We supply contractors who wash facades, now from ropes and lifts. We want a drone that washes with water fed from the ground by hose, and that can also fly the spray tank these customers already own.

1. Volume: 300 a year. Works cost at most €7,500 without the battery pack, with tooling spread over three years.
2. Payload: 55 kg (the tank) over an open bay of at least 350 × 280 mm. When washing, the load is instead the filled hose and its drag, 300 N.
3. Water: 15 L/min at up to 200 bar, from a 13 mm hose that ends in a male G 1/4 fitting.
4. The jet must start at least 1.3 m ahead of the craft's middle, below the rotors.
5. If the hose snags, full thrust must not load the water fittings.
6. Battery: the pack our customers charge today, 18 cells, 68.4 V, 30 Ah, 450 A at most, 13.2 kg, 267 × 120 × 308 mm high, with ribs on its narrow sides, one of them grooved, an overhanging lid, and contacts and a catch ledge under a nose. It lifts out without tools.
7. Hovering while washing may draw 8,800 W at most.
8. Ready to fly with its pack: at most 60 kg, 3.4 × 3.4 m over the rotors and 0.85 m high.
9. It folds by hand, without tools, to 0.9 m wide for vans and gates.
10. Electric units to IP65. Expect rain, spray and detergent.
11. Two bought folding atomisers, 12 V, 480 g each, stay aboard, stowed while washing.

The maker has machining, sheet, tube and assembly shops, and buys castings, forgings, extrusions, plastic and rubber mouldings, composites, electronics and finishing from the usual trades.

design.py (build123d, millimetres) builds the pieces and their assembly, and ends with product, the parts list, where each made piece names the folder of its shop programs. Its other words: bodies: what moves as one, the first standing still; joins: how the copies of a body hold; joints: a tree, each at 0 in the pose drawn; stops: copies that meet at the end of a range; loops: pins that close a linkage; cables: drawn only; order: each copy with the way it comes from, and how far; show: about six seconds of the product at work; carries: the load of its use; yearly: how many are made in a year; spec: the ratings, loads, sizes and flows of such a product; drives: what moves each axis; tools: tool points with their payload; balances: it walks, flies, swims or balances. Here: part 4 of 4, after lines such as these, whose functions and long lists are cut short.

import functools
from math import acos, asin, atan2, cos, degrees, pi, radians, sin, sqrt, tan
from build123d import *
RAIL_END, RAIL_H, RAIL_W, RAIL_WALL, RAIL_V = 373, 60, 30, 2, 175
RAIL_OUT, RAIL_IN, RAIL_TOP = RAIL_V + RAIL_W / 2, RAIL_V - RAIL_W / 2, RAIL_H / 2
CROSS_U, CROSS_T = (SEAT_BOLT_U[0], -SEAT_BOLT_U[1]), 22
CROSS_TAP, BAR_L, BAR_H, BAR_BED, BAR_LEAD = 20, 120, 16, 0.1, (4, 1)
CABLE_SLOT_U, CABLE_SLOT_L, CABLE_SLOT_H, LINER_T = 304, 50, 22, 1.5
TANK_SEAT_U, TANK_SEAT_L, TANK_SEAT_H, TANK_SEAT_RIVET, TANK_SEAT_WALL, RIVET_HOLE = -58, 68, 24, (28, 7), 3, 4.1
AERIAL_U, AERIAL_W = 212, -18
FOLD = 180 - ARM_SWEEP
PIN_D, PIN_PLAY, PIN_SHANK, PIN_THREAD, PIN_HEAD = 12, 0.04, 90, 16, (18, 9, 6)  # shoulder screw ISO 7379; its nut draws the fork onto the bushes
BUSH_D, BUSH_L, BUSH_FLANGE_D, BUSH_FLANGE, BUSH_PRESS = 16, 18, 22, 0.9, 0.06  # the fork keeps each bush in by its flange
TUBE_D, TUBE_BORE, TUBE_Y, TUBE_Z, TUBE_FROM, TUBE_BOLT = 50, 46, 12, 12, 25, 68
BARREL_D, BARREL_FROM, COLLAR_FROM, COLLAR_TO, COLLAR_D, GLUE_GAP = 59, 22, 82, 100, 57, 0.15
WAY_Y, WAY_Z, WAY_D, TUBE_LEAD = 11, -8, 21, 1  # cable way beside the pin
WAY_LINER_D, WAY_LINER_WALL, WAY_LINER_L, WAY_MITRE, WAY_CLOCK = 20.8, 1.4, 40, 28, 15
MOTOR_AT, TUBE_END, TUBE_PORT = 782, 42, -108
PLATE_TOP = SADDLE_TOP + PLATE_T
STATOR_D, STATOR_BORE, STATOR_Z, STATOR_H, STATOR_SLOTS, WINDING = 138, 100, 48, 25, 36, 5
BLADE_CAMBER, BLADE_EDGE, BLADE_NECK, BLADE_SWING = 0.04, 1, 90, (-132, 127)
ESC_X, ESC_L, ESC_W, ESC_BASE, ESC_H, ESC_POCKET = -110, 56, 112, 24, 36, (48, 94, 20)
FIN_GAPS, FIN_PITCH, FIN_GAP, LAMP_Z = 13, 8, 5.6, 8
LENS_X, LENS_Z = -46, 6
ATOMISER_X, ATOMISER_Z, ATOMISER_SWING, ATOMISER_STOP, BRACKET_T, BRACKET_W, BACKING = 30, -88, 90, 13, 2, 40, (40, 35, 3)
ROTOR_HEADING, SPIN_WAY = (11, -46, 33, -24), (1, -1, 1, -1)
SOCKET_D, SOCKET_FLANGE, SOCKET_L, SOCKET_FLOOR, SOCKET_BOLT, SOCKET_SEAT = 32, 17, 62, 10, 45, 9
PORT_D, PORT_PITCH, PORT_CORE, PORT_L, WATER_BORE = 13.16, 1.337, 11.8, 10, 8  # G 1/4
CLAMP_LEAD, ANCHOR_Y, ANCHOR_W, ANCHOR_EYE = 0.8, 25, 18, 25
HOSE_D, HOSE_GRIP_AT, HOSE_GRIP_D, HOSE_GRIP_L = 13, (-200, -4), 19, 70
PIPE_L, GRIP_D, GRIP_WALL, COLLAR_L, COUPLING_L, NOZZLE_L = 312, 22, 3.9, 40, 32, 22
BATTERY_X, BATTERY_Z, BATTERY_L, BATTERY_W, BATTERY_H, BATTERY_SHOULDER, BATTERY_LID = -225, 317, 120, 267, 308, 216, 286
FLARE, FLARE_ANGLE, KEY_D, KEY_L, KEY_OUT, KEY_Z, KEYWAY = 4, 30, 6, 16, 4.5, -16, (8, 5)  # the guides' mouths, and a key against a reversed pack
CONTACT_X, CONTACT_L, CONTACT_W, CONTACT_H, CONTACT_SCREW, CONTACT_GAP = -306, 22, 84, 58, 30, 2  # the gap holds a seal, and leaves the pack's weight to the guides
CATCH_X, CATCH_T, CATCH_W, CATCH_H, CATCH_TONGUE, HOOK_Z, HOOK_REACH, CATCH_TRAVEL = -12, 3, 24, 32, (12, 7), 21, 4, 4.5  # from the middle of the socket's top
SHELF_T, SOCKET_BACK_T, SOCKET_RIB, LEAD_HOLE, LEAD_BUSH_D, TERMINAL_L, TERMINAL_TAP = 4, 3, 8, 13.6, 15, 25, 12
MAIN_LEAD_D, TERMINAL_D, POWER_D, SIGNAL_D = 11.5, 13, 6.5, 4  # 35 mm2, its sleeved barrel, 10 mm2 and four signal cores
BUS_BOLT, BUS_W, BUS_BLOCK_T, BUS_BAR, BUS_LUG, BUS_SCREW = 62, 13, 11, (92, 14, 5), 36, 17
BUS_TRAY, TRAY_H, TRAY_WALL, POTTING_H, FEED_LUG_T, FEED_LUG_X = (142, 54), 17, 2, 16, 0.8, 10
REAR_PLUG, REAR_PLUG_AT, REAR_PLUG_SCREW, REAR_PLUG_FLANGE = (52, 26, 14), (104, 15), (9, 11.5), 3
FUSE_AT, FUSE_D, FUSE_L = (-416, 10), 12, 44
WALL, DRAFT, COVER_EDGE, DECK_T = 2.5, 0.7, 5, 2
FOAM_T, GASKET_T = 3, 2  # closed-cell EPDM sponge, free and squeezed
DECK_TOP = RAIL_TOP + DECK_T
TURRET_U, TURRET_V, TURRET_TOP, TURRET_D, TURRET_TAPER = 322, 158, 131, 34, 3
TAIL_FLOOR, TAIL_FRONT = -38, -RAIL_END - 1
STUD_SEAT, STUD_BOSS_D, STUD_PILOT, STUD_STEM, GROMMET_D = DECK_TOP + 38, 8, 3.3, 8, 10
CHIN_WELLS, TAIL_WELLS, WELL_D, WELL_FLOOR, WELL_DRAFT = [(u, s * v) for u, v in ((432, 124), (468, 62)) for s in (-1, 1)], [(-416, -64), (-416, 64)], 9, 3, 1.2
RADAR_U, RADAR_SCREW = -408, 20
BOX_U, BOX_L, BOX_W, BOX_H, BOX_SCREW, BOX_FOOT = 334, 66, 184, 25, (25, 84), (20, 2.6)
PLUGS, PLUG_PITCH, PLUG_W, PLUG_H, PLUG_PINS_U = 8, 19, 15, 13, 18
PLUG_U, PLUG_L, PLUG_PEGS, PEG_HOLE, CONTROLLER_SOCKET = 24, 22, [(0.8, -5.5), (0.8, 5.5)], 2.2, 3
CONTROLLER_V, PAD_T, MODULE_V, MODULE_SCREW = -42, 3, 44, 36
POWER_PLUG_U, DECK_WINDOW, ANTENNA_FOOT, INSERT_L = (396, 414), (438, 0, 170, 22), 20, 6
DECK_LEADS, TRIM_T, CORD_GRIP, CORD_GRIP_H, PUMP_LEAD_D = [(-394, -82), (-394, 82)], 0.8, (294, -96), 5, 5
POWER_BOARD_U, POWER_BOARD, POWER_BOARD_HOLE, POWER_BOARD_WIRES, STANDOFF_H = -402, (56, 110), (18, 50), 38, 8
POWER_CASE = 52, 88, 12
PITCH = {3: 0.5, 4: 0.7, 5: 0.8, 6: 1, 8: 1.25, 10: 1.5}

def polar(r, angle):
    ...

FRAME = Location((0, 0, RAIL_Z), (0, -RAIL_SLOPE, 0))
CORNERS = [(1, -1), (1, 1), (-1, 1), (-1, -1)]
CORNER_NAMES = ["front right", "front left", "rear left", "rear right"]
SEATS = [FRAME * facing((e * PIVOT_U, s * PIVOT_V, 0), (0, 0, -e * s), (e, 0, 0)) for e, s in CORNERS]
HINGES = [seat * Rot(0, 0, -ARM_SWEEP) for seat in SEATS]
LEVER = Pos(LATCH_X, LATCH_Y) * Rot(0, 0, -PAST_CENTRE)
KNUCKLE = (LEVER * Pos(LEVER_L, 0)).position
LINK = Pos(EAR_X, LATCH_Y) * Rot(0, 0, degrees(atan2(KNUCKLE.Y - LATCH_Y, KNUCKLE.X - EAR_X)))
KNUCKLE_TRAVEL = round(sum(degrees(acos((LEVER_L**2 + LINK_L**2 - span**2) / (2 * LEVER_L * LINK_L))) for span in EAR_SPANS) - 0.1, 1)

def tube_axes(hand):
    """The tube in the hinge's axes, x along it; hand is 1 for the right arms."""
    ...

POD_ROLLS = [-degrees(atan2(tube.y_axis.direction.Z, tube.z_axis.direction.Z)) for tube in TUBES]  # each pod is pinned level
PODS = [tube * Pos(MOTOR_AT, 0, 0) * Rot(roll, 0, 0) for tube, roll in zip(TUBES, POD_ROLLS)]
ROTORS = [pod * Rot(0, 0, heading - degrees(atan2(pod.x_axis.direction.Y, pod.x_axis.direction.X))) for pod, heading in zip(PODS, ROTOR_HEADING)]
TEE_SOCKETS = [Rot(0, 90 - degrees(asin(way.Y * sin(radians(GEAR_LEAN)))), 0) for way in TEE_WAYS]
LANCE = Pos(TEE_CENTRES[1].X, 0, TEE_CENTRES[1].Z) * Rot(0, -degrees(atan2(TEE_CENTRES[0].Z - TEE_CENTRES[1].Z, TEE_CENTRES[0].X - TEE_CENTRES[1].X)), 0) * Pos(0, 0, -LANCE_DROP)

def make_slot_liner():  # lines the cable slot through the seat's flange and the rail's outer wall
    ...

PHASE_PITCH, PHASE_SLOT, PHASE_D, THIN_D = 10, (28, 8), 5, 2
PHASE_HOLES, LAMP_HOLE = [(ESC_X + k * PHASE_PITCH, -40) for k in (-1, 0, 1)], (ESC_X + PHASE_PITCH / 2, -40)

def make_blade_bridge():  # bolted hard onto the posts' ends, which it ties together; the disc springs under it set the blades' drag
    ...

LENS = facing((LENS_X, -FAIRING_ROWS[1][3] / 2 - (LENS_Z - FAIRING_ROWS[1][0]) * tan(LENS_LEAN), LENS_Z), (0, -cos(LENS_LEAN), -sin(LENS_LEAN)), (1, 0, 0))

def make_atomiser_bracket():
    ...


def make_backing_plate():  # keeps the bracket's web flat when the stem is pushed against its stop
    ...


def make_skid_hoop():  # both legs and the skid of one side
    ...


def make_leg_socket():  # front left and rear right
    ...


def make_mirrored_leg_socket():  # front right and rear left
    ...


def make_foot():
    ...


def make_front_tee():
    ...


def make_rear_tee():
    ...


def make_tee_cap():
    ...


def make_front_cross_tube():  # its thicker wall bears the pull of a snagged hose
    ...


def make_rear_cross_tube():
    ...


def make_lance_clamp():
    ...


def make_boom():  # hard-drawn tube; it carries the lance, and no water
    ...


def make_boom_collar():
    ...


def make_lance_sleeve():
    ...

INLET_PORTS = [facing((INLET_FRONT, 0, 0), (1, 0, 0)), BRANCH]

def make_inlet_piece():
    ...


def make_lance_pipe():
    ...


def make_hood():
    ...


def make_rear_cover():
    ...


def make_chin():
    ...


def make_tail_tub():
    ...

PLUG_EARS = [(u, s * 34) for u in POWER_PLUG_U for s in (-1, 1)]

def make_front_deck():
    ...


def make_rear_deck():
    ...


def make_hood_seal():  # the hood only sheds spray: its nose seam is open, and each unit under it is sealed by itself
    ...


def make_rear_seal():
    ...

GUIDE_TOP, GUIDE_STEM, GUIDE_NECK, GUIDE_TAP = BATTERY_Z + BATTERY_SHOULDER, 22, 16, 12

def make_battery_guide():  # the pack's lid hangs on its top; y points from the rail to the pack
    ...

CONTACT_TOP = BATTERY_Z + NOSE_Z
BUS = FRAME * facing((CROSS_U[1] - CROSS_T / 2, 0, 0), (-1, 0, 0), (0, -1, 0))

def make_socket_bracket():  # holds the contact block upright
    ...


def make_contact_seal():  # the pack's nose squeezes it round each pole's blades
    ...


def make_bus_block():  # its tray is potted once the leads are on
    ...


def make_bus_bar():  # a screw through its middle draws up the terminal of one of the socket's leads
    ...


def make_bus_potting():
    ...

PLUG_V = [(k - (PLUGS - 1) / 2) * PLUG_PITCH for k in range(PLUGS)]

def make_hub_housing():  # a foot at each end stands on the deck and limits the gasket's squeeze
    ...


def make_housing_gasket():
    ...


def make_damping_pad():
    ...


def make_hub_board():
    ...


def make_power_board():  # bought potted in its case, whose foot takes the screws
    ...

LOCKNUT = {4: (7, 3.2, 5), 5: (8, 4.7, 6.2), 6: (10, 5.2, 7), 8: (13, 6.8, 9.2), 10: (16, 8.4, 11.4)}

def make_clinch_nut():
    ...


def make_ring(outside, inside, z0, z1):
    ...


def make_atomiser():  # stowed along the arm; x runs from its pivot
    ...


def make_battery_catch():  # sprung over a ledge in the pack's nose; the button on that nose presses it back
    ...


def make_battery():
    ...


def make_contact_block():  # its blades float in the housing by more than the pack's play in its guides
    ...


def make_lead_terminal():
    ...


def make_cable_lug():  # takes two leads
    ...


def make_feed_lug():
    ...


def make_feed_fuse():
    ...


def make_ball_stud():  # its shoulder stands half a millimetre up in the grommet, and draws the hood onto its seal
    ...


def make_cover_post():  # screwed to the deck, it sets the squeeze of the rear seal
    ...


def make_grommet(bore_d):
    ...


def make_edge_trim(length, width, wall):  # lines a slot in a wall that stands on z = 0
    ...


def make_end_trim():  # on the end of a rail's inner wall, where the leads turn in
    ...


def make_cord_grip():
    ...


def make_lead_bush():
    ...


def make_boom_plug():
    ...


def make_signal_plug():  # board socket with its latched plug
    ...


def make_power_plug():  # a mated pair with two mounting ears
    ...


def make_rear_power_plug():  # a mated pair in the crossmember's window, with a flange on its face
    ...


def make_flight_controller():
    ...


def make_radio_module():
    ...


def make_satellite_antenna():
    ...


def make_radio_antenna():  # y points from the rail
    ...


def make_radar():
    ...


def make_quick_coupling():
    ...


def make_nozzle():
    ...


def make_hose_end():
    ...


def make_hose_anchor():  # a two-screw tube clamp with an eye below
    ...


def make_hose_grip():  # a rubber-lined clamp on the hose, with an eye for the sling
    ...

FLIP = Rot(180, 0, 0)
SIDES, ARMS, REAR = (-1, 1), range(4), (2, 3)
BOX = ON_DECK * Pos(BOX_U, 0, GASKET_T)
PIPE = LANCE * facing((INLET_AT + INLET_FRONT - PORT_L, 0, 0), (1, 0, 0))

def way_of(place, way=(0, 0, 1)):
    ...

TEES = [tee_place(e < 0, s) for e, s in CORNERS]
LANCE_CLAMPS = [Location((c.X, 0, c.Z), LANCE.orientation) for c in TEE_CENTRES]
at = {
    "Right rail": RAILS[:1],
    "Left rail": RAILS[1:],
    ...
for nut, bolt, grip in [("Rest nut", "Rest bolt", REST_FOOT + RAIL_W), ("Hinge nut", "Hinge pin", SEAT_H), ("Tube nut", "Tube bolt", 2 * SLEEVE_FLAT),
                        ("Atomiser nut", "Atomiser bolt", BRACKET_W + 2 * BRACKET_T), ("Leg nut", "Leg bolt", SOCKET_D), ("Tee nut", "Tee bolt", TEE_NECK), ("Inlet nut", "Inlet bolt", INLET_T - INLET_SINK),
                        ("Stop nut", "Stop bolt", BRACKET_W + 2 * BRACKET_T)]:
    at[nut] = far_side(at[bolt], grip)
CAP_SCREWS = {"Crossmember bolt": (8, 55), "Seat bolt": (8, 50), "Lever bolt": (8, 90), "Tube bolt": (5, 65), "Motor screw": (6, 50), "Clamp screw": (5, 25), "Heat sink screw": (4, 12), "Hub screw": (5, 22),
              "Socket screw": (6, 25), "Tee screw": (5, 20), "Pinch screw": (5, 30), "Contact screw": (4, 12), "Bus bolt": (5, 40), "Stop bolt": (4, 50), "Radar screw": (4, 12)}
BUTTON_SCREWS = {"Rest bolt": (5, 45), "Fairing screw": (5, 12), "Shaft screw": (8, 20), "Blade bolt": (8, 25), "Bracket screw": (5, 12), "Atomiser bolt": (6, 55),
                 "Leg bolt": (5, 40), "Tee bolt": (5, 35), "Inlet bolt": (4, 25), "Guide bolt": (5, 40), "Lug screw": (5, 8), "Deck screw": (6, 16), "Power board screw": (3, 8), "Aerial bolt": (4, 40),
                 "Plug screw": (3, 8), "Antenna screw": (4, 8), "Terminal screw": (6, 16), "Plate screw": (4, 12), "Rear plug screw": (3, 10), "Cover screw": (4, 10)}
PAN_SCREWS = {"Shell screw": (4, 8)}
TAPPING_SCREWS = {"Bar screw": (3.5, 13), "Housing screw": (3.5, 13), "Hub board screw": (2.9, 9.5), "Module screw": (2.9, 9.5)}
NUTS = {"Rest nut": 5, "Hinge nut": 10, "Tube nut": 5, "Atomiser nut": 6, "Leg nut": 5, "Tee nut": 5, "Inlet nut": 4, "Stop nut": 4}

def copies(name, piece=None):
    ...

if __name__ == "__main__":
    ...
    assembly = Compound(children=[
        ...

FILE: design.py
        *copies("Blade bridge", make_blade_bridge()),  # Blade bridge
        *copies("Blade bolt"),  # Blade bolt
        *copies("Atomiser bracket", make_atomiser_bracket()),  # Atomiser bracket
        *copies("Backing plate", make_backing_plate()),  # Backing plate
        *copies("Bracket screw"),  # Bracket screw
        *copies("Atomiser", make_atomiser()),  # Atomiser
        *copies("Atomiser bolt"),  # Atomiser bolt
        *copies("Stop bolt"),  # Stop bolt
        *copies("Stop nut"),  # Stop nut
        *copies("Skid hoop", make_skid_hoop()),  # Skid hoop
        *copies("Foot", make_foot()),  # Foot
        *copies("Leg socket", make_leg_socket()),  # Leg socket
        *copies("Mirrored leg socket", make_mirrored_leg_socket()),  # Mirrored leg socket
        *copies("Socket screw"),  # Socket screw
        *copies("Leg bolt"),  # Leg bolt
        *copies("Front tee", make_front_tee()),  # Front tee
        *copies("Rear tee", make_rear_tee()),  # Rear tee
        *copies("Tee cap", make_tee_cap()),  # Tee cap
        *copies("Tee screw"),  # Tee screw
        *copies("Tee bolt"),  # Tee bolt
        *copies("Front cross tube", make_front_cross_tube()),  # Front cross tube
        *copies("Rear cross tube", make_rear_cross_tube()),  # Rear cross tube
        *copies("Lance clamp", make_lance_clamp()),  # Lance clamp
        *copies("Hose anchor", make_hose_anchor()),  # Hose anchor
        *copies("Hose grip", make_hose_grip()),  # Hose grip
        *copies("Pinch screw"),  # Pinch screw
        *copies("Boom", make_boom()),  # Boom
        *copies("Boom plug", make_boom_plug()),  # Boom plug
        *copies("Boom collar", make_boom_collar()),  # Boom collar
        *copies("Inlet piece", make_inlet_piece()),  # Inlet piece
        *copies("Inlet bolt"),  # Inlet bolt
        *copies("Lance pipe", make_lance_pipe()),  # Lance pipe
        *copies("Lance sleeve", make_lance_sleeve()),  # Lance sleeve
        *copies("Quick coupling", make_quick_coupling()),  # Quick coupling
        *copies("Nozzle", make_nozzle()),  # Nozzle
        *copies("Hose end", make_hose_end()),  # Hose end
        *copies("Battery guide", make_battery_guide()),  # Battery guide
        *copies("Guide bolt"),  # Guide bolt
        *copies("Guide key", make_ring(KEY_D, 3.6, -KEY_L, 0)),  # Guide key
        *copies("Socket bracket", make_socket_bracket()),  # Socket bracket
        *copies("Contact block", make_contact_block()),  # Contact block
        *copies("Contact seal", make_contact_seal()),  # Contact seal
        *copies("Lead bush", make_lead_bush()),  # Lead bush
        *copies("Contact screw"),  # Contact screw
        *copies("Bus block", make_bus_block()),  # Bus block
        *copies("Bus bolt"),  # Bus bolt
        *copies("Bus bar", make_bus_bar()),  # Bus bar
        *copies("Lead terminal", make_lead_terminal()),  # Lead terminal
        *copies("Terminal screw"),  # Terminal screw
        *copies("Bar screw"),  # Bar screw
        *copies("Cable lug", make_cable_lug()),  # Cable lug
        *copies("Lug screw"),  # Lug screw
        *copies("Feed lug", make_feed_lug()),  # Feed lug
        *copies("Bus potting", make_bus_potting()),  # Bus potting
        *copies("Feed fuse", make_feed_fuse()),  # Feed fuse
        *copies("Rear power plug", make_rear_power_plug()),  # Rear power plug
        *copies("Rear plug screw"),  # Rear plug screw
        *copies("Battery", make_battery()),  # Battery
        *copies("Battery catch", make_battery_catch()),  # Battery catch
        *copies("Front deck", make_front_deck()),  # Front deck
        *copies("Rear deck", make_rear_deck()),  # Rear deck
        *copies("Deck screw"),  # Deck screw
        *copies("Grommet", make_grommet(5)),  # Grommet
        *copies("Cable grommet", make_grommet(4)),  # Cable grommet
        *copies("Cord grip", make_cord_grip()),  # Cord grip
        *copies("Slot trim", make_edge_trim(CABLE_SLOT_L, CABLE_SLOT_H, RAIL_WALL)),  # Slot trim
        *copies("Slot liner", make_slot_liner()),  # Slot liner
        *copies("End trim", make_end_trim()),  # End trim
        *copies("Window trim", make_edge_trim(*DECK_WINDOW[2:], DECK_T)),  # Window trim
        *copies("Deck nut", make_clinch_nut()),  # Deck nut
        *copies("Ball stud", make_ball_stud()),  # Ball stud
        *copies("Cover post", make_cover_post()),  # Cover post
        *copies("Cover screw"),  # Cover screw
        *copies("Hood seal", make_hood_seal()),  # Hood seal
        *copies("Rear seal", make_rear_seal()),  # Rear seal
        *copies("Hood", make_hood()),  # Hood
        *copies("Chin", make_chin()),  # Chin
        *copies("Rear cover", make_rear_cover()),  # Rear cover
        *copies("Tail tub", make_tail_tub()),  # Tail tub
        *copies("Shell screw"),  # Shell screw
        *copies("Radar", make_radar()),  # Radar
        *copies("Radar screw"),  # Radar screw
        *copies("Standoff", make_ring(4.2, 3, 0, STANDOFF_H)),  # Standoff
        *copies("Power board", make_power_board()),  # Power board
        *copies("Power board screw"),  # Power board screw
        *copies("Housing gasket", make_housing_gasket()),  # Housing gasket
        *copies("Hub housing", make_hub_housing()),  # Hub housing
        *copies("Housing screw"),  # Housing screw
        *copies("Hub board", make_hub_board()),  # Hub board
        *copies("Hub board screw"),  # Hub board screw
        *copies("Signal plug", make_signal_plug()),  # Signal plug
        *copies("Controller plug", make_signal_plug()),  # Controller plug
        *copies("Damping pad", make_damping_pad()),  # Damping pad
        *copies("Flight controller", make_flight_controller()),  # Flight controller
        *copies("Radio module", make_radio_module()),  # Radio module
        *copies("Module screw"),  # Module screw
        *copies("Power plug", make_power_plug()),  # Power plug
        *copies("Plug screw"),  # Plug screw
        *copies("Satellite antenna", make_satellite_antenna()),  # Satellite antenna
        *copies("Antenna screw"),  # Antenna screw
        *copies("Radio antenna", make_radio_antenna()),  # Radio antenna
        *copies("Aerial bolt"),  # Aerial bolt
        *copies("Rest nut"),  # Rest nut
        *copies("Hinge nut"),  # Hinge nut
        *copies("Tube nut"),  # Tube nut
        *copies("Atomiser nut"),  # Atomiser nut
        *copies("Leg nut"),  # Leg nut
        *copies("Tee nut"),  # Tee nut
        *copies("Inlet nut"),  # Inlet nut
    ])


# ---------------------------------------------------------------- the product

BLACK, NYLON, BLUE, STEEL = "#1b1b1e anodised", "#1c1c1f plastic", "#3aa2ee plastic", "stainless steel"
ALU, STRONG_ALU, EXTRUDED, SHEET_ALU, STAINLESS = "aluminium 6061-T6", "aluminium 7075-T6", "aluminium 6063-T6", "aluminium 5052-H32", "stainless steel 304"
MADE = {
    (ALU, BLACK): ["Right rail", "Left rail", "Crossmember", "Hinge seat", "Right sleeve", "Left sleeve", "Stator hub", "Bell cap", "Heat sink", "Skid hoop", "Leg socket", "Mirrored leg socket",
                   "Front cross tube", "Rear cross tube", "Lance clamp"],
    (ALU, "aluminium"): ["Rail bar", "Rail sleeve", "Outer spacer", "Backing plate"],
    (STRONG_ALU, BLACK): ["Latch lever", "Propeller hub", "Blade bridge"],
    (EXTRUDED, BLACK): ["Motor saddle", "Clamp cap", "Front tee", "Rear tee", "Tee cap", "Battery guide", "Socket bracket"],
    (SHEET_ALU, BLACK): ["Motor plate", "Atomiser bracket", "Front deck", "Rear deck"],
    (STAINLESS, STEEL): ["Latch link", "Bearing spacer", "Shaft washer", "Boom", "Inlet piece", "Lance pipe"],
    ("stainless steel 420", STEEL): ["Rotor shaft", "Latch pin", "Latch eccentric"],
    ("mild steel S235", "#1b1b1e paint"): ["Flux ring"],
    ("phosphor bronze", "bronze"): ["Hinge bush"],
    ("copper", "tin"): ["Bus bar"],
    ("PA6-GF30", "#33373f plastic"): ["Left-hand blade", "Right-hand blade", "Left-hand spar", "Right-hand spar"],
    ("TPU", NYLON): ["Arm rest", "Way liner"],
    ("ASA", BLUE): ["Hood", "Chin", "Rear cover"],
    ("ASA", NYLON): ["Pod fairing", "Tail tub", "Hub housing"],
    ("PA6-GF30", NYLON): ["Tank seat"],
    ("PBT-GF30 V0", NYLON): ["Bus block"],
    ("acetal (POM)", NYLON): ["Blade washer"],
    ("PVC", NYLON): ["Boom collar", "Lance sleeve", "Tube plug"],
    ("rubber EPDM", "black rubber"): ["Foot", "Phase grommet", "Slot liner"],
    ("foam", "black rubber"): ["Hood seal", "Rear seal", "Housing gasket", "Contact seal"],
    ("foam", "#55565a plastic"): ["Damping pad"],
    ("FR4", "green plastic"): ["Hub board"],
}
pieces = {name: {"folder": name.lower().replace(" ", "_").replace("-", "_"), "material": material, "finish": finish} for (material, finish), names in MADE.items() for name in names}
# Every screw that goes into a tapped hole, the blade bolts above all, is fitted with thread locker; every nut has a nylon insert.
pieces |= {name: {"bought": f"ISO4762 M{d}x{length} A2", "finish": STEEL} for name, (d, length) in CAP_SCREWS.items()}
pieces |= {name: {"bought": f"ISO7380 M{d}x{length} A2", "finish": STEEL} for name, (d, length) in BUTTON_SCREWS.items()}
pieces |= {name: {"bought": f"ISO7045 M{d}x{length} A2", "finish": STEEL} for name, (d, length) in PAN_SCREWS.items()}
pieces |= {name: {"bought": f"TAPPING {d}x{length} A2", "finish": STEEL} for name, (d, length) in TAPPING_SCREWS.items()}
pieces |= {name: {"bought": f"ISO10511 M{d} stainless", "finish": STEEL} for name, d in NUTS.items()}


def unit(name, finish, material, grams, *threads):
    return {"bought": name, "finish": finish, "material": material, "grams": grams} | ({"threads": list(threads)} if threads else {})


def thread(male, d, start, end, pitch=None):
    return {"male": male, "d": d, "pitch": pitch or PITCH[d], "from": list(start), "to": list(end)}


MOTOR = "frameless outer-rotor motor 138 x 25, 36N42P, 45 rpm/V, 15 N m rated, 30 peak"
BEARING = "sealed deep-groove ball bearing 6004-2RS, 20 x 42 x 12"
PACK = "lithium battery pack 18S 68.4 V 30 Ah 15C with protection board, thermistor, fuse, soft-start switch and release button"
SOCKET = "potted ten-blade battery socket 80 V 300 A, 600 A peak, with floating blades, leads and sprung catch"
ARM_TUBE = "roll-wrapped carbon fibre tube 50 x 46 x 799, cut and drilled by its maker"
STUD_THREAD = thread(True, 4, (0, 0, 0), (0, 0, STUD_STEM), -1.4)
NOZZLE_SET = "quick coupling 1/4 inch, G 1/4 female, with its 25 deg flat jet nozzle, 15 L/min at 90 bar, rated 275 bar"  # a second nozzle, for 15 L/min at 200 bar, comes loose in the box
pieces |= {
    "Latch clip": {"bought": "DIN6799 4 stainless", "finish": STEEL},
    "Outer ring": unit(BEARING, STEEL, "bearing steel 100Cr6", 48),
    "Inner ring": unit(BEARING, STEEL, "bearing steel 100Cr6", 21),
    "Standoff": {"bought": "STANDOFF M3x8"},
    "Deck nut": {"bought": "CLINCH M4"},
    "Tank seat rivet": {"bought": "RIVET 4x5", "finish": "aluminium"},
    "Bell pin": unit("slotted spring pin ISO 8752 3 x 6", STEEL, "stainless spring steel 301", 0.2),
    "Hinge pin": unit("shoulder screw ISO 7379 12 x 90, M10, hardened and ground", STEEL, "stainless steel 420", 105, thread(True, 10, (0, 0, -PIN_SHANK), (0, 0, -PIN_SHANK - PIN_THREAD))),
    "Arm tube": unit(ARM_TUBE, "#2b2d32 plastic", "carbon fibre", 370),
    "Mirrored arm tube": unit(ARM_TUBE + ", other hand", "#2b2d32 plastic", "carbon fibre", 370),
    "Seat nut": unit("hexagon flange nut with nylon insert DIN 6926 M8, A2", STEEL, STAINLESS, 7, thread(False, 8, (0, 0, 0), (0, 0, LOCKNUT[8][2]))),
    "Pod pin": unit("slotted spring pin ISO 8752 5 x 12", STEEL, "stainless spring steel 301", 1.1),
    "Guide key": unit("slotted spring pin ISO 8752 6 x 16", STEEL, "stainless spring steel 301", 2.1),
    "Lock pin": unit("self-locking ball-lock pin 5 x 17 with push button", NYLON, STAINLESS, 9),
    "Disc spring": unit("disc spring DIN 2093 C 31.5 x 16.3 x 0.8, free height 1.85", STEEL, "stainless spring steel 301", 3.6) | {"flexible": True},
    "Bearing spring": unit("crest-to-crest wave spring for a 42 bore, free height 9, 250 N at 6", STEEL, "stainless spring steel 301", 5),
    "Hose anchor": unit("two-screw tube clamp 20 mm with eye, 2 kN", BLACK, ALU, 32),
    "Hose grip": unit("rubber-lined hose support grip for 13 mm hose, with eye, 2 kN", BLACK, ALU, 32),
    "Stator": unit(MOTOR, "copper", "electrical steel M270-35A", 1150),
    "Magnet ring": unit(MOTOR, "nickel", "neodymium", 260),
    "Speed controller": unit("potted field-oriented speed controller with moulded-in leads, 18 cells, input 60 A, 150 A peak, PWM and CAN", NYLON, "FR4", 130),
    "Arm lamp": unit("sealed LED navigation lamp 12 V 1 W", "#e9edf2 plastic", "PC", 12),
    "Orange lens": unit("sealed amber LED marker lamp 12 V 1 W", "#f08a3c plastic", "PC", 15),
    "Atomiser": unit("centrifugal atomiser on a folding stem, 12 V, stowed", NYLON, "PA6-GF30", 480),
    "Battery": unit(PACK, "#55534f plastic", "PC-ABS V0", 13200),
    "Battery catch": unit(SOCKET, STEEL, STAINLESS, 45),
    "Contact block": unit(SOCKET, "gold", "PBT-GF30 V0", 170, *[thread(False, 4, (0, v, -CONTACT_H), (0, v, 12 - CONTACT_H)) for v in (-CONTACT_SCREW, CONTACT_SCREW)]),
    "Lead terminal": unit("sleeved crimp terminal for 35 mm2, end tapped M6", "tin", "copper", 20, thread(False, 6, (0, 0, 0), (0, 0, -TERMINAL_TAP))),
    "Cable lug": unit("crimp lug M5 for two leads of 10 mm2", "tin", "copper", 9),
    "Feed lug": unit("upright crimp ring terminal M6 for 0.5 mm2", "tin", "copper", 1),
    "Feed fuse": unit("sealed in-line fuse holder with self-adhesive foot and fuse 2 A 125 V DC, IP67", NYLON, "PA6", 9),
    "Bus potting": unit("two-part polyurethane potting resin", "#55565a plastic", "polyurethane resin", 70),
    "Ball stud": unit("ball stud 6 with thread-forming stem 4", STEEL, STAINLESS, 10, STUD_THREAD),
    "Cover post": unit("spacer post 7 x 38, M4 female, with thread-forming stem 4", STEEL, STAINLESS, 11, STUD_THREAD, thread(False, 4, (0, 0, DECK_TOP - STUD_SEAT), (0, 0, DECK_TOP - STUD_SEAT + 10))),
    "Grommet": unit("ball-stud grommet for a 10 mm hole", "black rubber", "rubber EPDM", 1),
    "Cable grommet": unit("sealing grommet for a 10 mm hole, 4 mm bore", "black rubber", "rubber EPDM", 1),
    "Cord grip": unit("self-adhesive cord grip 19 x 19 for a 5 mm lead", NYLON, "PA6", 1),
    "Slot trim": unit("rubber edge trim for 2 mm sheet, 125 long", "black rubber", "rubber EPDM", 2),
    "Window trim": unit("rubber edge trim for 2 mm sheet, 365 long", "black rubber", "rubber EPDM", 5),
    "End trim": unit("rubber edge trim for 2 mm sheet, 28 long", "black rubber", "rubber EPDM", 0.5),
    "Lead bush": unit("cable bush for a 15 mm hole", "black rubber", "rubber EPDM", 1),
    "Boom plug": unit("rubber end plug for 14 x 1.5 tube", "black rubber", "rubber EPDM", 1),
    "Signal plug": unit("sealed side-entry four-way board socket with keyed, latched plug, 5 A", NYLON, "PBT-GF30", 7),
    "Controller plug": unit("sealed side-entry ten-way board socket with keyed, latched plug, 3 A", NYLON, "PBT-GF30", 8),
    "Rear power plug": unit("keyed two-pole power plug and flanged socket 80 V 90 A, 150 A peak, sealed", "#f2b01e plastic", "PA6", 32),
    "Power plug": unit("keyed two-pole power plug and socket 80 V 90 A, 150 A peak, sealed, with M3 inserts", "#f2b01e plastic", "PA6", 32, *[thread(False, 3, (0, v, 0), (0, v, INSERT_L)) for u, v in PLUG_EARS[:2]]),
    "Power board": unit("potted power board 68.4 V to two fused 12 V 1 A outputs, with surge clamp and moulded-in leads, IP67", NYLON, "PBT-GF30 V0", 90),
    "Flight controller": unit("flight controller with inertial sensors, barometer, PWM outputs and two CAN ports, 5 V 2.5 W, IP65", "#2a2a2c paint", ALU, 90),
    "Radio module": unit("radio link and dual RTK satellite receiver, 12 V 4 W, IP65", "#2a2a2c paint", ALU, 85),
    "Satellite antenna": unit("helical satellite antenna with foot, IP67", NYLON, "ABS", 28, thread(False, 4, (ANTENNA_FOOT, 0, 0), (ANTENNA_FOOT, 0, INSERT_L))),
    "Radio antenna": unit("2.4 GHz rod antenna with foot", NYLON, "ABS", 18, thread(False, 4, (0, 0, 0), (0, 13, 0))),
    "Radar": unit("obstacle radar 24 GHz, 12 V 2.5 W, IP67", NYLON, "PC", 230, *[thread(False, 4, (0, v, 0), (0, v, 12)) for v in (-RADAR_SCREW, RADAR_SCREW)]),
    "Quick coupling": unit(NOZZLE_SET, NYLON, STAINLESS, 60, thread(False, PORT_D, (0, 0, 0), (0, 0, PORT_L + 2), PORT_PITCH)),
    "Nozzle": unit(NOZZLE_SET, "brass", "brass C360", 40),
    "Hose end": unit("crimped hose end DN8, G 1/4 male with bonded seal, 350 bar", STEEL, STAINLESS, 55, thread(True, PORT_D, (0, 0, 0), (0, 0, -PORT_L), PORT_PITCH)),
}
pieces["Lance pipe"]["threads"] = [thread(True, PORT_D, (0, 0, a), (0, 0, b), PORT_PITCH) for a, b in ((0, PORT_L + 2), (PIPE_L, PIPE_L - PORT_L - 2))]
pieces["Inlet piece"]["threads"] = [thread(False, PORT_D, p.position, (p * Pos(0, 0, -PORT_L - 2.5)).position, PORT_PITCH) for p in INLET_PORTS]


def named(name, k=0, of=1):
    """The copies of a piece that belong to the k-th of so many like sets."""
    count = len(at[name]) // of
    return [f"{name}-{k * count + i + 1}" for i in range(count)]


def place_of(copy):
    name, _, number = copy.rpartition("-")
    return at[name][int(number) - 1]


def xyz(vector):
    return [round(v, 4) for v in vector]


def hinge(name, on, moves, place, **more):
    return {"name": name, "type": "hinge", "on": on, "moves": moves, "at": xyz(place.position), "axis": xyz(way_of(place))} | more


def put(names, way=(0, 0, 1), travel=None, **more):
    """One step for each copy; way is in the copy's own axes. A screw travels its length."""
    steps = []
    for copy in names:
        size = (CAP_SCREWS | BUTTON_SCREWS | PAN_SCREWS | TAPPING_SCREWS).get(copy.rpartition("-")[0], (0, 12))
        steps.append({"put": [copy], "from": xyz(way_of(place_of(copy), way)), "travel": travel or size[1] + 3} | more)
    return steps


def fit(*names, k=0, of=1, **how):
    return [step for name in names for step in put(named(name, k, of), **how)]


def built_aside(name, steps, place, way, travel):
    return [{"group": name, "steps": steps}, {"put": ["@" + name], "from": xyz(way_of(place, way)), "travel": travel}]


SLEEVES = ["Right sleeve-1", "Left sleeve-1", "Left sleeve-2", "Right sleeve-2"]
SOCKETS = ["Mirrored leg socket-1", "Leg socket-1", "Mirrored leg socket-2", "Leg socket-2"]
ARM_TUBES = [f"{'Arm' if roll > 0 else 'Mirrored arm'} tube-{k // 2 + 1}" for k, roll in enumerate(POD_ROLLS)]
BLADE_COPIES = [f"{hand}-hand blade-{n}" for pair in ((1, 2), (3, 4)) for hand in ("Left", "Right") for n in pair]
ON_ARM = ["Hinge bush", "Way liner", "Pod pin", "Plate screw", "Bearing spring", "Tube bolt", "Tube nut", "Motor saddle", "Clamp cap", "Pod fairing", "Stator hub", "Stator", "Motor plate", "Motor screw", "Clamp screw", "Fairing screw",
          "Heat sink", "Speed controller", "Heat sink screw", "Arm lamp", "Orange lens", "Phase grommet", "Tube plug", "Outer ring", "Outer spacer"]
ON_REAR_ARM = ["Atomiser bracket", "Backing plate", "Bracket screw", "Atomiser bolt", "Atomiser nut", "Stop bolt", "Stop nut"]
ON_ROTOR = ["Inner ring", "Rotor shaft", "Bearing spacer", "Shaft washer", "Shaft screw", "Flux ring", "Magnet ring", "Bell cap", "Bell pin", "Propeller hub", "Hub screw", "Blade washer", "Disc spring", "Blade bridge", "Blade bolt"]
DOWNWARD, FORWARD, BACKWARD = (0, 0, -1), (1, 0, 0), (-1, 0, 0)

bodies, joints, loops, stops, drives, joins, order, stowing = {"frame": []}, [], [], [], [], [], [], []

# Frame
order += put(["Crossmember-1"])
for side, corners in enumerate(((0, 3), (1, 2))):
    bars = [{"put": [bar], "from": xyz(way_of(FRAME, (CORNERS[k][0], 0, 0))), "travel": BAR_L + 10} for k in corners for bar in named("Rail bar", k, 4)]
    rail = ("Right rail-1", "Left rail-1")[side]
    order += built_aside(f"rail {side + 1}", put([rail]) + bars, FRAME, (0, SIDES[side], 0), 40)
    joins += [[step["put"][0], rail, "glue"] for step in bars]  # pins through the bolt holes place each bar until the epoxy has set
    order += put(["Crossmember-2"], FORWARD, 40) * (side == 0)
order += fit("Slot trim") + fit("Hinge seat", way=(0, -1, 0), travel=30) + fit("Crossmember bolt", "Seat bolt", "Seat nut", "Slot liner") + fit("End trim", way=FORWARD)
joins += [[liner, seat, "glue"] for liner, seat in zip(named("Slot liner"), named("Hinge seat"))] + [[trim, rail, "glue"] for trim, rail in zip(named("End trim"), ("Right rail-1", "Left rail-1"))]
order += fit("Rail sleeve", travel=RAIL_W + 2) + fit("Arm rest", way=(0, 1, 0)) + fit("Rest bolt", "Rest nut", "Tank seat", "Tank seat rivet")
order += fit("Battery guide", "Radio antenna", way=(0, 1, 0)) + fit("Guide bolt", "Aerial bolt", "Guide key")
joins.append(["Guide key-1", "Battery guide-1", "press"])

# Landing gear and lance
for side, corners in enumerate(((0, 3), (1, 2))):
    hoop = f"Skid hoop-{side + 1}"
    steps = put([hoop]) + [{"put": [foot], "along": hoop} for foot in named("Foot", side, 2)]
    for k in corners:
        steps += put([SOCKETS[k]], travel=SOCKET_L) + fit("Leg bolt", "Leg nut", k=k, of=4)
    order += built_aside(f"gear {side + 1}", steps, FRAME, DOWNWARD, 30)
    joins += [[foot, hoop, "glue"] for foot in named("Foot", side, 2)]
order += fit("Socket screw")
for end, tube in enumerate(("Front cross tube-1", "Rear cross tube-1")):
    steps = put([tube]) + fit("Lance clamp", k=end, of=2, way=(0, 1, 0), travel=240)
    steps += [step for anchor, s in zip(named("Hose anchor"), SIDES) if not end for step in put([anchor], (0, s, 0), 220)]
    steps += fit(("Front tee", "Rear tee")[end], way=xyz(-way_of(TEE_SOCKETS[end])), travel=35) + fit("Tee bolt", "Tee nut", k=end, of=2)
    down_the_legs = (way_of(TEES[2 * end]) + way_of(TEES[2 * end + 1])) * -50
    order += [{"group": f"cross tube {end + 1}", "steps": steps}, {"put": [f"@cross tube {end + 1}"], "path": [xyz(down_the_legs), [-120 * SIDES[end], 0, 0]]}]
    joins += [[f"Lance clamp-{end + 1}", tube, "clamp"], [f"Lance clamp-{end + 1}", "Boom-1", "clamp"]]
order += fit("Tee cap", way=BACKWARD) + fit("Tee screw")
joins += [[half, f"Skid hoop-{1 + (s > 0)}", "clamp"] for halves in (named("Front tee") + named("Rear tee"), named("Tee cap")) for half, (e, s) in zip(halves, CORNERS)]
joins += [[anchor, "Front cross tube-1", "clamp"] for anchor in named("Hose anchor")]
order += fit("Boom collar", way=(0, 0, 1))  # held in line while the boom is pushed through, behind its plug's bevelled nose
order += built_aside("boom", fit("Boom") + fit("Boom plug", way=DOWNWARD), LANCE, FORWARD, 1000) + fit("Pinch screw") + fit("Inlet piece", way=FORWARD, travel=25) + fit("Inlet bolt", "Inlet nut", "Lance pipe", "Hose end")
order += fit("Lance sleeve", travel=PIPE_L) + [{"put": ["Quick coupling-1", "Nozzle-1"], "from": xyz(way_of(PIPE)), "travel": 20}]
order += fit("Hose grip")
joins += [[collar, "Boom-1", "glue"] for collar in named("Boom collar")] + [["Boom plug-1", "Boom-1", "press"]]
joins += [["Lance pipe-1", port, "glue"] for port in ("Inlet piece-1", "Quick coupling-1")]  # anaerobic sealant seals both threads and keeps the jet's fan level

# Supply
steps = fit("Socket bracket", "Lead bush") + [{"put": ["Contact block-1", "Battery catch-1"], "from": [0, 0, 1], "travel": CONTACT_H + 5}] + fit("Contact screw") + fit("Contact seal", travel=20)
order += built_aside("battery socket", steps, FRAME, FORWARD, 20) + fit("Lead terminal", travel=TERMINAL_L + 3) + fit("Bus block", "Bus bolt")  # the terminals come crimped on the socket's leads
order += fit("Bus bar", "Bar screw", "Feed lug", "Terminal screw", "Cable lug", "Lug screw") + [{"put": ["Bus potting-1"], "in_place": "poured"}] + fit("Rear power plug", travel=CROSS_T + 3) + fit("Rear plug screw")
joins += [[bush, "Socket bracket-1", "glue"] for bush in named("Lead bush")] + [["Bus potting-1", "Bus block-1", "glue"], ["Contact seal-1", "Contact block-1", "glue"]]

# Decks and electronics
steps = fit("Hub housing") + built_aside("hub board", fit("Hub board", "Signal plug", "Controller plug"), BOX, DOWNWARD, 30) + fit("Hub board screw")
steps = fit("Front deck") + put(named("Deck nut")[:4]) + fit("Window trim", "Cord grip", "Housing gasket") + built_aside("signal hub", steps, BOX, (0, 0, 1), 30)
steps += fit("Housing screw", "Damping pad", "Flight controller", "Radio module", "Module screw", "Power plug", "Plug screw", "Satellite antenna", "Antenna screw", "Grommet")
order += built_aside("avionics", steps, FRAME, (0, 0, 1), 60)
order += built_aside("power deck", fit("Rear deck") + fit("Standoff", way=DOWNWARD) + put(named("Deck nut")[4:]) + fit("Cable grommet", "Feed fuse", "Power board", "Power board screw"), FRAME, (0, 0, 1), 60)
order += fit("Deck screw", "Hood seal", "Rear seal") + fit("Chin", way=DOWNWARD, travel=90)
for cover, studs in (("Hood", "Ball stud"), ("Rear cover", "Cover post")):
    order += built_aside(cover.lower() + " with studs", fit(cover) + fit(studs, way=DOWNWARD), FRAME, (0, 0, 1), 110)
order += fit("Cover screw") + built_aside("tail", fit("Tail tub", "Radar", "Radar screw"), FRAME, DOWNWARD, 80) + fit("Shell screw", travel=120)
joins += [[plug, "Hub board-1", "solder"] for plug in named("Signal plug") + named("Controller plug")] + [[standoff, "Rear deck-1", "press"] for standoff in named("Standoff")]
joins += [[plug, "Hub housing-1", "glue"] for plug in named("Signal plug") + named("Controller plug")]  # a bead of silicone seals each socket in its notch
joins += [[nut, "Front deck-1" if k < len(CHIN_WELLS) else "Rear deck-1", "press"] for k, nut in enumerate(named("Deck nut"))]
joins += [[stud, grommet, "snap"] for stud, grommet in zip(named("Ball stud"), named("Grommet"))]
joins += [[a + "-1", b + "-1", "glue"] for a, b in (("Damping pad", "Hub housing"), ("Flight controller", "Damping pad"), ("Hood seal", "Front deck"), ("Rear seal", "Rear deck"), ("Cord grip", "Front deck"), ("Feed fuse", "Rear deck"))]  # self-adhesive

# Arms. One side is folded before the other, front arm first: with both front arms folded and both rear ones spread, it would sit back on its tail.
FOLDING_ORDER = (0, 3, 1, 2)
for k, corner in enumerate(CORNER_NAMES):
    stowed = {f"{corner} spin": round(90 - degrees(atan2(*tuple(way_of(PODS[k].inverse() * ROTORS[k], FORWARD))[1::-1])), 1), f"{corner} blade 1": -90, f"{corner} blade 2": 90}
    stowing.append(stowed | {f"{corner} atomiser": ATOMISER_SWING} if k in REAR else stowed)
for k, corner in enumerate(CORNER_NAMES):
    n, pod, tube = k + 1, PODS[k], ARM_TUBES[k]
    arm, rotor, lever, link = (f"{corner} {part}" for part in ("arm", "rotor", "lever", "link"))
    own = functools.partial(fit, k=k, of=4)
    blades, washers, links, rings = BLADE_COPIES[2 * k : 2 * k + 2], named("Blade washer", k, 4), named("Latch link", k, 4), list(zip(named("Outer ring", k, 4), named("Inner ring", k, 4)))
    bodies[arm] = [SLEEVES[k], tube] + [c for name in ON_ARM for c in named(name, k, 4)] + [c for name in ON_REAR_ARM * (k in REAR) for c in named(name, k - 2, 2)]
    bodies[lever] = [f"Latch lever-{n}"]
    bodies[link] = links + named("Latch pin", k, 4) + named("Latch clip", k, 4)
    bodies[rotor] = [c for name in ON_ROTOR for c in named(name, k, 4)]
    bodies[f"{corner} lock"] = [f"Lock pin-{n}"]
    first = {joint: angle for i in FOLDING_ORDER[: FOLDING_ORDER.index(k)] for joint, angle in (stowing[i] | {f"{CORNER_NAMES[i]} knuckle": KNUCKLE_TRAVEL}).items()}
    joints += [
        hinge(f"{corner} fold", "frame", arm, HINGES[k] * FLIP, range=[-0.2, FOLD], after=stowing[k] | first),
        hinge(f"{corner} latch", "frame", lever, HINGES[k] * LEVER),  # it swings only as far as the links take it
        hinge(f"{corner} knuckle", lever, link, HINGES[k] * Pos(KNUCKLE), range=[0, KNUCKLE_TRAVEL], after=stowing[k] | first, holds_by=[f"Arm rest-{4 - k}", tube]),  # folded; spread, the toggle and its lock pin hold it
        hinge(f"{corner} lock", link, f"{corner} lock", place_of(f"Lock pin-{n}"), range=[0, 25], loose=True) | {"type": "slide"},  # pulled out before the lever is opened
        hinge(f"{corner} spin", arm, rotor, pod),
    ]
    spars = [blade.replace("blade", "spar") for blade in blades]
    for i, blade in enumerate(blades):
        bodies[f"{corner} blade {i + 1}"] = [blade, spars[i]]
        joins.append([blade, spars[i], "overmould"])
        joints.append(hinge(f"{corner} blade {i + 1}", rotor, f"{corner} blade {i + 1}", place_of(blade), range=sorted(a * SPIN_WAY[k] for a in BLADE_SWING), holds_by=[washers[2 * i + 1], blade]))
    if k in REAR:
        swing, stem = f"{corner} atomiser", f"Atomiser-{k - 1}"
        bodies[swing] = [stem]
        joints.append(hinge(swing, arm, swing, place_of(stem) * Rot(90, 0, 0), range=[0, ATOMISER_SWING], holds_by=[f"Atomiser bracket-{k - 1}", stem]))
        stops += [{"joint": swing, "at": angle, "between": [stem, f"Stop bolt-{k - 1}"]} for angle in (0, ATOMISER_SWING)]
    loops.append({"between": [link, arm], "at": xyz((HINGES[k] * LINK).position), "axis": xyz(way_of(HINGES[k]))})
    stops += [{"joint": f"{corner} knuckle", "at": angle, "between": pair} for angle, pair in ((0, [f"Latch lever-{n}", SLEEVES[k]]), (KNUCKLE_TRAVEL, [tube, f"Arm rest-{4 - k}"]))]
    drives.append({"joint": f"{corner} spin", "by": [f"Stator-{n}", f"Magnet ring-{n}"], "rated": 15, "peak": 30, "speed": 15600, "brake": False})  # thrust 25 kgf rated, 50 at peak
    joins += [[bush, SLEEVES[k], "press"] for bush in named("Hinge bush", k, 4)] + [[copy, SLEEVES[k], "glue"] for copy in (tube, f"Way liner-{n}")]
    joins += [[f"{name}-{n}", tube, how] for name, how in (("Motor saddle", "clamp"), ("Clamp cap", "clamp"), ("Tube plug", "glue"))]
    joins += [[f"{a}-{n}", f"{b}-{n}", how] for a, b, how in (("Pod pin", "Motor saddle", "press"), ("Stator", "Stator hub", "glue"), ("Magnet ring", "Flux ring", "glue"), ("Bell cap", "Flux ring", "press"),
              ("Speed controller", "Heat sink", "glue"), ("Arm lamp", "Heat sink", "glue"), ("Orange lens", "Pod fairing", "glue"), ("Phase grommet", "Motor plate", "glue"))]
    joins += [[pin, f"{part}-{n}", "press"] for pin in named("Bell pin", k, 4) for part in ("Flux ring", "Bell cap")]
    joins += [[outer, f"Stator hub-{n}", "press"] for outer, inner in rings]  # with retaining compound, which holds when the hub is hot

    steps = put([SLEEVES[k]]) + own("Hinge bush", travel=BUSH_L + 3) + own("Way liner", travel=WAY_LINER_L + 10) + put([tube], FORWARD, COLLAR_TO) + own("Tube bolt", "Tube nut")
    order += built_aside(arm, steps, SEATS[k], (0, -1, 0), 90) + own("Hinge pin", travel=PIN_SHANK + PIN_THREAD + 3)
    order += built_aside(lever, own("Latch lever") + own("Latch eccentric", travel=50), HINGES[k], (*polar(1, 60), 0), 40) + own("Lever bolt", "Hinge nut")  # the fork is drawn shut last
    order += put(links[:1]) + put(links[1:], DOWNWARD) + own("Latch pin", travel=22) + own("Latch clip", way=BACKWARD, travel=8) + own("Lock pin", travel=25)
    bell = own("Bell cap") + own("Flux ring", "Magnet ring", "Rotor shaft", way=DOWNWARD, travel=40) + own("Bell pin", "Propeller hub", "Hub screw")
    steps = own("Stator hub") + own("Stator", travel=40)
    for pair, spacers in zip(rings[::-1], ([f"Outer spacer-{n}", f"Bearing spacer-{n}"], [f"Bearing spring-{n}"])):
        steps += [{"put": list(pair), "from": xyz(-way_of(pod)), "travel": 40}] + put(spacers, DOWNWARD, 30)
    steps += built_aside(f"{corner} bell", bell, pod, (0, 0, 1), 50) + own("Shaft washer", way=DOWNWARD) + own("Shaft screw")
    mount = own("Motor saddle", "Pod pin", "Motor plate", "Plate screw") + own("Phase grommet", way=DOWNWARD)
    steps += built_aside(f"{corner} mount", mount, pod, DOWNWARD, 15) + own("Motor screw")
    steps += built_aside(f"{corner} controller", own("Heat sink") + own("Speed controller", way=DOWNWARD, travel=25) + own("Arm lamp"), pod, (0, 0, 1), 20) + own("Heat sink screw")
    order += built_aside(f"{corner} pod", steps, pod, (0, 0, 1), 40) + own("Clamp cap", way=DOWNWARD, travel=30) + own("Clamp screw", "Tube plug")
    order += own("Pod fairing", way=DOWNWARD, travel=80) + own("Fairing screw", "Orange lens")
    if k in REAR:
        order += fit("Atomiser bracket", "Backing plate", k=k - 2, of=2, way=DOWNWARD) + fit("Bracket screw", k=k - 2, of=2) + fit("Atomiser", k=k - 2, of=2, way=DOWNWARD, travel=60) + fit("Atomiser bolt", "Atomiser nut", "Stop bolt", "Stop nut", k=k - 2, of=2)
    order += put(washers[::2], travel=25) + [step for pair in zip(spars, blades) for step in built_aside(pair[1].lower(), put(pair), pod, (0, 0, 1), 25)]
    order += put(washers[1::2], travel=25) + own("Disc spring", "Blade bridge", "Blade bolt")

order += fit("Battery", travel=300, aside={"Battery catch-1": [-CATCH_TRAVEL, 0, 0]})
bodies |= {"battery": ["Battery-1"], "battery catch": ["Battery catch-1"]}
joints += [
    {"name": "battery", "type": "slide", "on": "frame", "moves": "battery", "at": [BATTERY_X, 0, GUIDE_TOP], "axis": [0, 0, 1], "range": [0, 260], "comes_out": True, "after": {"battery catch": CATCH_TRAVEL},
     "holds_by": ["Battery catch-1", "Battery-1"]},
    {"name": "battery catch", "type": "slide", "on": "frame", "moves": "battery catch", "at": [CONTACT_X + CATCH_X, 0, CONTACT_TOP], "axis": [-1, 0, 0], "range": [0, CATCH_TRAVEL]},
]
stops.append({"joint": "battery", "at": 0, "between": ["Battery-1", "Battery guide-1"]})


def cable(d, finish, *runs):
    """Each run is a body, a place and points in that place's axes; the cable flows through them all."""
    points = [(body, (place * Pos(p)).position) for body, place, *spots in runs for p in spots]
    steps = [(b[1] - a[1]).normalized() for a, b in zip(points, points[1:])]
    ways = [(a + b).normalized() for a, b in zip(steps[:1] + steps, steps + steps[-1:])]
    return {"d": d, "finish": finish, "through": [[body, [round(v, 1) for v in p], xyz(way)] for (body, p), way in zip(points, ways)]}


def sided(side, points, lift=0):
    return [(u, side * v, w + lift) for u, v, w in points]


COIL_R, COIL_PITCH = 13, 140  # the leads lie coiled in the tube, and pay out the 50 mm that folding takes
CONDUIT_D = 17  # a springy sleeve round them takes all rubbing from the seat to past the cross bolt, and feeds them back into the tube

def through_arm(k, y, z, x, across_rail=True):
    """From inside the rail, past the hinge pin and along the tube into the speed controller; y, z and x set it beside its fellows."""
    (e, s), arm = CORNERS[k], f"{CORNER_NAMES[k]} arm"
    up = -e * s
    rail = [(a + y * 0.9, b, -s * 3 + up * z) for a, b in [(2, 70), (0, 53)] * across_rail + [(3, 38)]]
    sleeve = [(a, WAY_Y + y, -s * WAY_Z + up * z) for a in (-8, 24)] + [(TUBE_BOLT, 11 + y, up * z)]
    coil = [(-640 + COIL_PITCH * i / 4, *Vector(0, z) + polar(COIL_R * (0 < i < 13), 90 * i))[:3] for i in range(14)]
    pod = [*coil, (TUBE_PORT + x - 30, 0, z - 2), (TUBE_PORT + x - 8, 0, z + 9), (TUBE_PORT + x, 0, 30), (TUBE_PORT + x, 0, PLATE_TOP + ESC_POCKET[2] - 8)]
    return ("frame", SEATS[k], *rail), (arm, HINGES[k] * tube_axes(-s), *sleeve), (arm, PODS[k] * Pos(0, y, 0), *pod)


# Supply and signals
#   68.4 V, 120 A with 100 m of hose, 200 A at full payload, 450 A at the pack's limit, which the flight controller keeps to: pack, with its fuse and protection -> sealed contact block
#     -> 35 mm2 leads -> potted bus bars -> a 10 mm2 pair to each arm's yellow plug -> speed controller (50 A at full payload, 150 A peak). The hub board is varnished, the power board potted.
#   68.4 V, 0.2 A: bus bars -> ring terminals -> 2 A fuse beside the bars -> surge resistor and clamp on the power board -> two converters, each with its own fuse.
#   12 V, 1 A, flight: first converter -> left rail -> hub board -> 5 V, 1 A regulator -> flight controller. Nothing else hangs on it.
#   12 V, 1 A, auxiliary: second converter -> the same lead -> hub board -> radio module (0.5 A fuse) and radar (0.3 A fuse); through a diode it stands in for the flight rail.
#   Motors: three phase leads from each speed controller, which also feeds that pod's two lamps and, at the rear, its atomiser. There are no brakes or encoders.
#   Throttle: a PWM line of its own from the flight controller to each speed controller. The motor CAN bus in the same leads (250 kbit/s, 60 ohm at its star point) reports, and is the fall-back.
#   Second CAN bus: flight controller -> radio module, and the radar through the right rail; 120 ohm at the hub and in the radar.
#   Antennas: coaxial leads to the radio module. Stop: the radio's motor cut, and the pack's own switch.
#   Each speed controller's three leads are moulded into it. They are drawn down the tube as the pod is set on, and their contacts are clicked into the plugs once they are through the hinge.
#   The power board's leads are moulded in too. Once the rear deck is on, its plus lead is crimped to the fuse holder, and its minus lead to the one from the potted bars, in a sealed crimp joint.
RED, DARK = "#c8281e rubber", "black rubber"
LUG_END, FEED_U, FUSE_W = BUS_LUG + 21, CROSS_U[1] - CROSS_T / 2 - BUS_BLOCK_T - BUS_BAR[2] - 8, RAIL_TOP - FUSE_D / 2 - 1
LUG_U, PLUG_END, PLUG_W_AT = CROSS_U[1] - CROSS_T / 2 - BUS_BLOCK_T - BUS_BAR[2] - 4.5, BOX_U + BOX_L / 2 + 16, DECK_TOP + GASKET_T + PLUG_H / 2
INTO_RAIL = [(-372, 104, -4), (-345, 112, -4), (-318, 146, -3), (-298, 167, -3), (-270, 175, -4)]
ALONG_RAIL = [(-100, 175, -4), (100, 175, -4), (360, 175, -4)]
TO_WINDOW = [(PLUG_END, 0, PLUG_W_AT), (PLUG_END + 34, 0, PLUG_W_AT + 3), (DECK_WINDOW[0] - 3, 0, PLUG_W_AT - 4), (DECK_WINDOW[0] + 2, 0, 12), (DECK_WINDOW[0] - 14, 0, -8)]
cables = []
for pole, colour in ((1, RED), (-1, DARK)):
    cables.append(cable(MAIN_LEAD_D, colour, ("frame", BUS, (0, pole * BUS_W, -CROSS_T - 25 - 2.3 * pole), (0, pole * BUS_W, BUS_BLOCK_T - TERMINAL_L))))
    feed = [(FEED_U - out, -FEED_LUG_X, pole * BUS_W) for out in (0, 5)]
    if pole > 0:
        cables.append(cable(THIN_D, colour, ("frame", FRAME, *feed, (-404, -22, 17), (FUSE_AT[0] + 3, -24, FUSE_W - 1), (FUSE_AT[0], FUSE_AT[1] - FUSE_L / 2, FUSE_W))))
        feed = [(FUSE_AT[0], FUSE_AT[1] + FUSE_L / 2, FUSE_W), (FUSE_AT[0] + 3, 42, FUSE_W - 2)]
    else:
        feed += [(-404, 0, -10), (-404, 36, 6)]
    cables.append(cable(THIN_D, colour, ("frame", FRAME, *feed, (-402, 58, 14 + 2 * pole), (-398, 76, 15 + pole), *[(DECK_LEADS[1][0] + pole, DECK_LEADS[1][1], w) for w in (25, 39)], (LUG_U - 4, 74, 52),
                                      (POWER_BOARD_U + 2.5 * pole, POWER_BOARD_WIRES + 8, 58), (POWER_BOARD_U + 2.4 * pole, POWER_BOARD_WIRES, RAIL_TOP + STANDOFF_H + POWER_CASE[2]))))
    for k, (e, s) in enumerate(CORNERS):
        z = 3.4 * pole
        if e < 0:
            u, v, w = CROSS_U[1] - CROSS_T / 2, REAR_PLUG_AT[0] + 5 * pole, REAR_PLUG_AT[1]
            feed = [(LUG_U, end, pole * BUS_W + 3.4) for end in (LUG_END, BUS_TRAY[0] / 2)] + [(LUG_U + 2, v - 13, 9 + 7 * pole), (u - 9, v - 2, w - 1), (u, v, w)]
            cables.append(cable(POWER_D, colour, ("frame", FRAME, *sided(s, feed))))
            start = sided(s, [(u + REAR_PLUG[0], v, w), (-304 - 3 * pole, v + 9, 11 + z), (-302, 134, 3 + z)])
        else:
            u = POWER_PLUG_U[s > 0]
            feed = sided(-s, [(LUG_U, end, pole * BUS_W - 3.4) for end in (LUG_END, BUS_TRAY[0] / 2)] + [(LUG_U + 4, 90, pole * 7 - 4)]) + sided(-s, INTO_RAIL + ALONG_RAIL + [(382, 171, -4), (u - 2, 150, 0), (u, 110, 8), (u, 50, 12), (u, 26, 12)], z)
            cables.append(cable(POWER_D, colour, ("frame", FRAME, *feed)))
            start = sided(s, [(u, 26, 12), (u - 2, 46, 10), (u - 22, 78, -2), (345, 112, 0), (319, 136, 0)], z)
        cables.append(cable(POWER_D, colour, ("frame", FRAME, *start), *through_arm(k, -2.5, z, -4 * pole)))
for k, (e, s) in enumerate(CORNERS):
    arm, v = f"{CORNER_NAMES[k]} arm", PLUG_V[-1 if e > 0 else -2]
    start = [(u, s * v, w) for u, _, w in TO_WINDOW]
    if e > 0:
        start += sided(s, [(390, 84, -12), (348, 118, -8), (324, 140, -2)])
    else:
        start += sided(s, [(408, 80, -14), (408, 140, -12), (392, 165, -2), (374, 178, 3), (350, 182, 4), (300, 182, 4), (100, 182, 4), (-240, 182, 4), (-285, 180, 4)])
    cables.append(cable(SIGNAL_D, DARK, ("frame", FRAME, *start), *through_arm(k, 4, 0, 10, across_rail=e > 0)))
    way = [(a, WAY_Y, -s * WAY_Z) for a in (-8, 24)] + [(TUBE_BOLT, 12, 0), (TUBE_BOLT + 60, 10, 0)]
    cables.append(cable(CONDUIT_D, DARK, ("frame", SEATS[k], (2, 42, 0), (3, 34, 0)), (arm, HINGES[k] * tube_axes(-s), *way)))
    for (x, y), angle in zip(PHASE_HOLES, (230, 225, 220)):
        a, b = polar(62, angle)
        cables.append(cable(PHASE_D, "#e8742a rubber", (arm, PODS[k], (x, y, PLATE_TOP + 12), (x, y, 30), (x + 12, y - 1, 15), ((x + a) / 2, -46, 12), (a - 12, b, 16), (a, b, 30), (a, b, STATOR_Z - WINDING))))
    if k in REAR:
        lead = [(TUBE_PORT + 2, -7, PLATE_TOP + ESC_POCKET[2] - 8), (TUBE_PORT + 2, -7, 28), (TUBE_PORT + 12, -6, 8), (TUBE_PORT + 34, 0, 0), (TUBE_END - 20, 0, 0), (TUBE_END + 8, 0, 0), (TUBE_END + 26, 0, -18)]
        cables.append(cable(4.5, DARK, (arm, PODS[k], *lead, (82, 0, -80), (66, 0, -128), (50, 0, -156)), (f"{CORNER_NAMES[k]} atomiser", PODS[k], (32, 0, -134), (24, 0, ATOMISER_Z - 20))))
    cables.append(cable(THIN_D, DARK, (arm, PODS[k], (ESC_X - 16, 0, PLATE_TOP + 12), (ESC_X - 21, 0, PLATE_TOP + LAMP_Z + 0.5), (ESC_X - ESC_L / 2, 0, PLATE_TOP + LAMP_Z))))
    cables.append(cable(THIN_D, DARK, (arm, PODS[k], (*LAMP_HOLE, PLATE_TOP + 12), (*LAMP_HOLE, 28), (-98, -34, 14), (-76, -36, 6), (LENS_X - 6, -44, 7)), (arm, PODS[k] * LENS, (0, 0, -6), (0, 0, 0))))
for s, v, start in ((1, PLUG_V[-3], [(POWER_BOARD_U, -POWER_BOARD_WIRES, RAIL_TOP + STANDOFF_H + POWER_CASE[2]), (POWER_BOARD_U, -POWER_BOARD_WIRES - 4, 64), (-398, -70, 58), (*DECK_LEADS[0], 39), (*DECK_LEADS[0], 25), (-402, -72, 10), (-404, -40, -2), (-408, 0, -20), (-404, 44, -8), (-402, 76, 4), (-390, 92, 6)]),
                    (-1, PLUG_V[2], [(RADAR_U, 0, TAIL_FLOOR), (RADAR_U, 0, -30), (RADAR_U, -14, -18), (-404, -70, -16), (-392, -92, -14)])):
    run = [(u, a - 7 * (a > 170), w + 9) for u, a, w in INTO_RAIL + ALONG_RAIL] + [(388, 162, 4), (404, 136, -14), (410, 70, -16)]
    cables.append(cable(SIGNAL_D, DARK, ("frame", FRAME, *start, *sided(s, run), *[(u, v, w) for u, _, w in TO_WINDOW[::-1]])))
for d, v, to, z in ((4.5, PLUG_V[CONTROLLER_SOCKET], CONTROLLER_V, BOX_H + PAD_T + 9), (3, PLUG_V[4], MODULE_V, BOX_H + 10)):
    cables.append(cable(d, DARK, ("frame", BOX, (BOX_L / 2 + 16, v, PLUG_H / 2), (62, v, 8), (70, (v + to) / 2, 20), (56, to, z), (31 if to < 0 else 26, to, z))))
for s in SIDES:
    port = MODULE_V + 22 * s, BOX_H + 10
    cables.append(cable(2.5, DARK, ("frame", BOX, (35, *port), (45, port[0] + 6 * s, port[1] + 6), (44, s * 90, 36), (14, s * 124, 24), (TURRET_U - BOX_U + 6, s * (TURRET_V - 4), 16))))
    port = MODULE_V + 10 * s, BOX_H + 10
    run = [(DECK_WINDOW[0] - 6, port[0] - 6, 44), (DECK_WINDOW[0] + 6, port[0] - 6, 22), (DECK_WINDOW[0] - 10, s * 30, -16), (380, s * 90, -20), (300, s * 112, -16), (270, s * 114, -16), (240, s * 122, -16), (AERIAL_U + 8, s * 150, AERIAL_W)]
    cables.append(cable(2.5, DARK, ("frame", BOX, (35, *port), (60, *port)), ("frame", FRAME, *run)))
    # the sprayer's capped-off water tubes
    cables.append(cable(8, "#e4e6e8 plastic", ("frame", FRAME, *sided(s, [(-246, 196, -2), (-215, 208, -14), (-165, 214, -34)]))))
# the capped lead of the sprayer's pump, tied under the right rail
cables.append(cable(PUMP_LEAD_D, DARK, ("frame", at["Cord grip"][0], *[(x, 0, CORD_GRIP_H) for x in (24, 5, -5)]), ("frame", FRAME, (270, -97, 17), (236, -108, 0), (196, -150, -38), (150, -178, -34), (104, -182, -36), (48, -186, -63), (-5, -190, -97))))
# The hose hangs from the two anchors by a wire-rope sling, 640 long. Between its grip and the lance lie 1390 of hose, more than the sling and the 715 from anchors to inlet together,
# so that loop stays slack whichever way the hose pulls. The sling's spare end lies along the cross tube
GRIP_EYE = (HOSE_GRIP_L / 2 - 10, 0, HOSE_GRIP_D / 2 + 7)
for anchor in at["Hose anchor"]:
    cables.append(cable(2, STEEL, ("frame", anchor, (0, 0, -ANCHOR_EYE)), ("frame", at["Hose grip"][0], GRIP_EYE)))
cables.append(cable(3, DARK, ("frame", LANCE_CLAMPS[0], (4, -166, 18), (12, -130, 24), (8, -70, 16), (12, -44, -12), (0, -ANCHOR_Y - 3, -ANCHOR_EYE))))
cables.append(cable(HOSE_D, "#f0913c rubber", ("frame", at["Hose end"][0], (0, 0, 38), (0, 0, 50)), ("frame", Pos(), (1050, 0, 166), (940, 0, 98), (790, 0, 46), (600, -10, 9), (400, -15, 7)),
                    ("frame", at["Hose grip"][0], *[(x * HOSE_GRIP_L, 0, 0) for x in (1, 0.5, -0.5, -1)]), ("frame", Pos(), (-600, 10, 7), (-1250, -72, 7), (-2100, -195, 7))))

FLIGHT = {f"{corner} spin": 1440 * way for corner, way in zip(CORNER_NAMES, SPIN_WAY)}
STOWED = {joint: angle + FLIGHT.get(joint, 0) for moves in stowing for joint, angle in moves.items()}
product = {
    "name": "Hose-fed facade washing quadcopter",
    "yearly": 300,
    "pieces": pieces,
    "bodies": bodies,
    "joins": joins,
    "joints": joints,
    "loops": loops,
    "stops": stops,
    "drives": drives,
    "cables": cables,
    "order": order,
    "balances": True,  # it flies
    "tools": [{"on": "Tank seat-1", "at": xyz((FRAME * Pos(TANK_SEAT_U, 0, RAIL_TOP)).position), "payload_kg": 55}],
    # The rated payload sits on the tank seats; when washing, the load is the filled hose and its drag, on the sling.
    "carries": [{"on": named("Tank seat"), "newtons": 540}, {"on": named("Hose anchor"), "newtons": 300}],
    "show": [{"move": FLIGHT, "seconds": 4.5, "steady": True}, {"move": STOWED, "seconds": 1.5}],
    "spec": {"grams": 48200, "volts": 68.4, "watts": 8800, "ip": 65, "loads": [{"in": "Lance pipe-1", "bar": 200}, {"on": "Motor saddle-1", "newtons": 520, "way": xyz(way_of(PODS[0]))}],
             "flows": [{"of": "water", "bar": 200, "in": xyz((at["Hose end"][0] * Pos(0, 0, 34)).position), "out": xyz((at["Nozzle"][0] * Pos(0, 0, NOZZLE_L - 10)).position), "bore": 5}]},
}
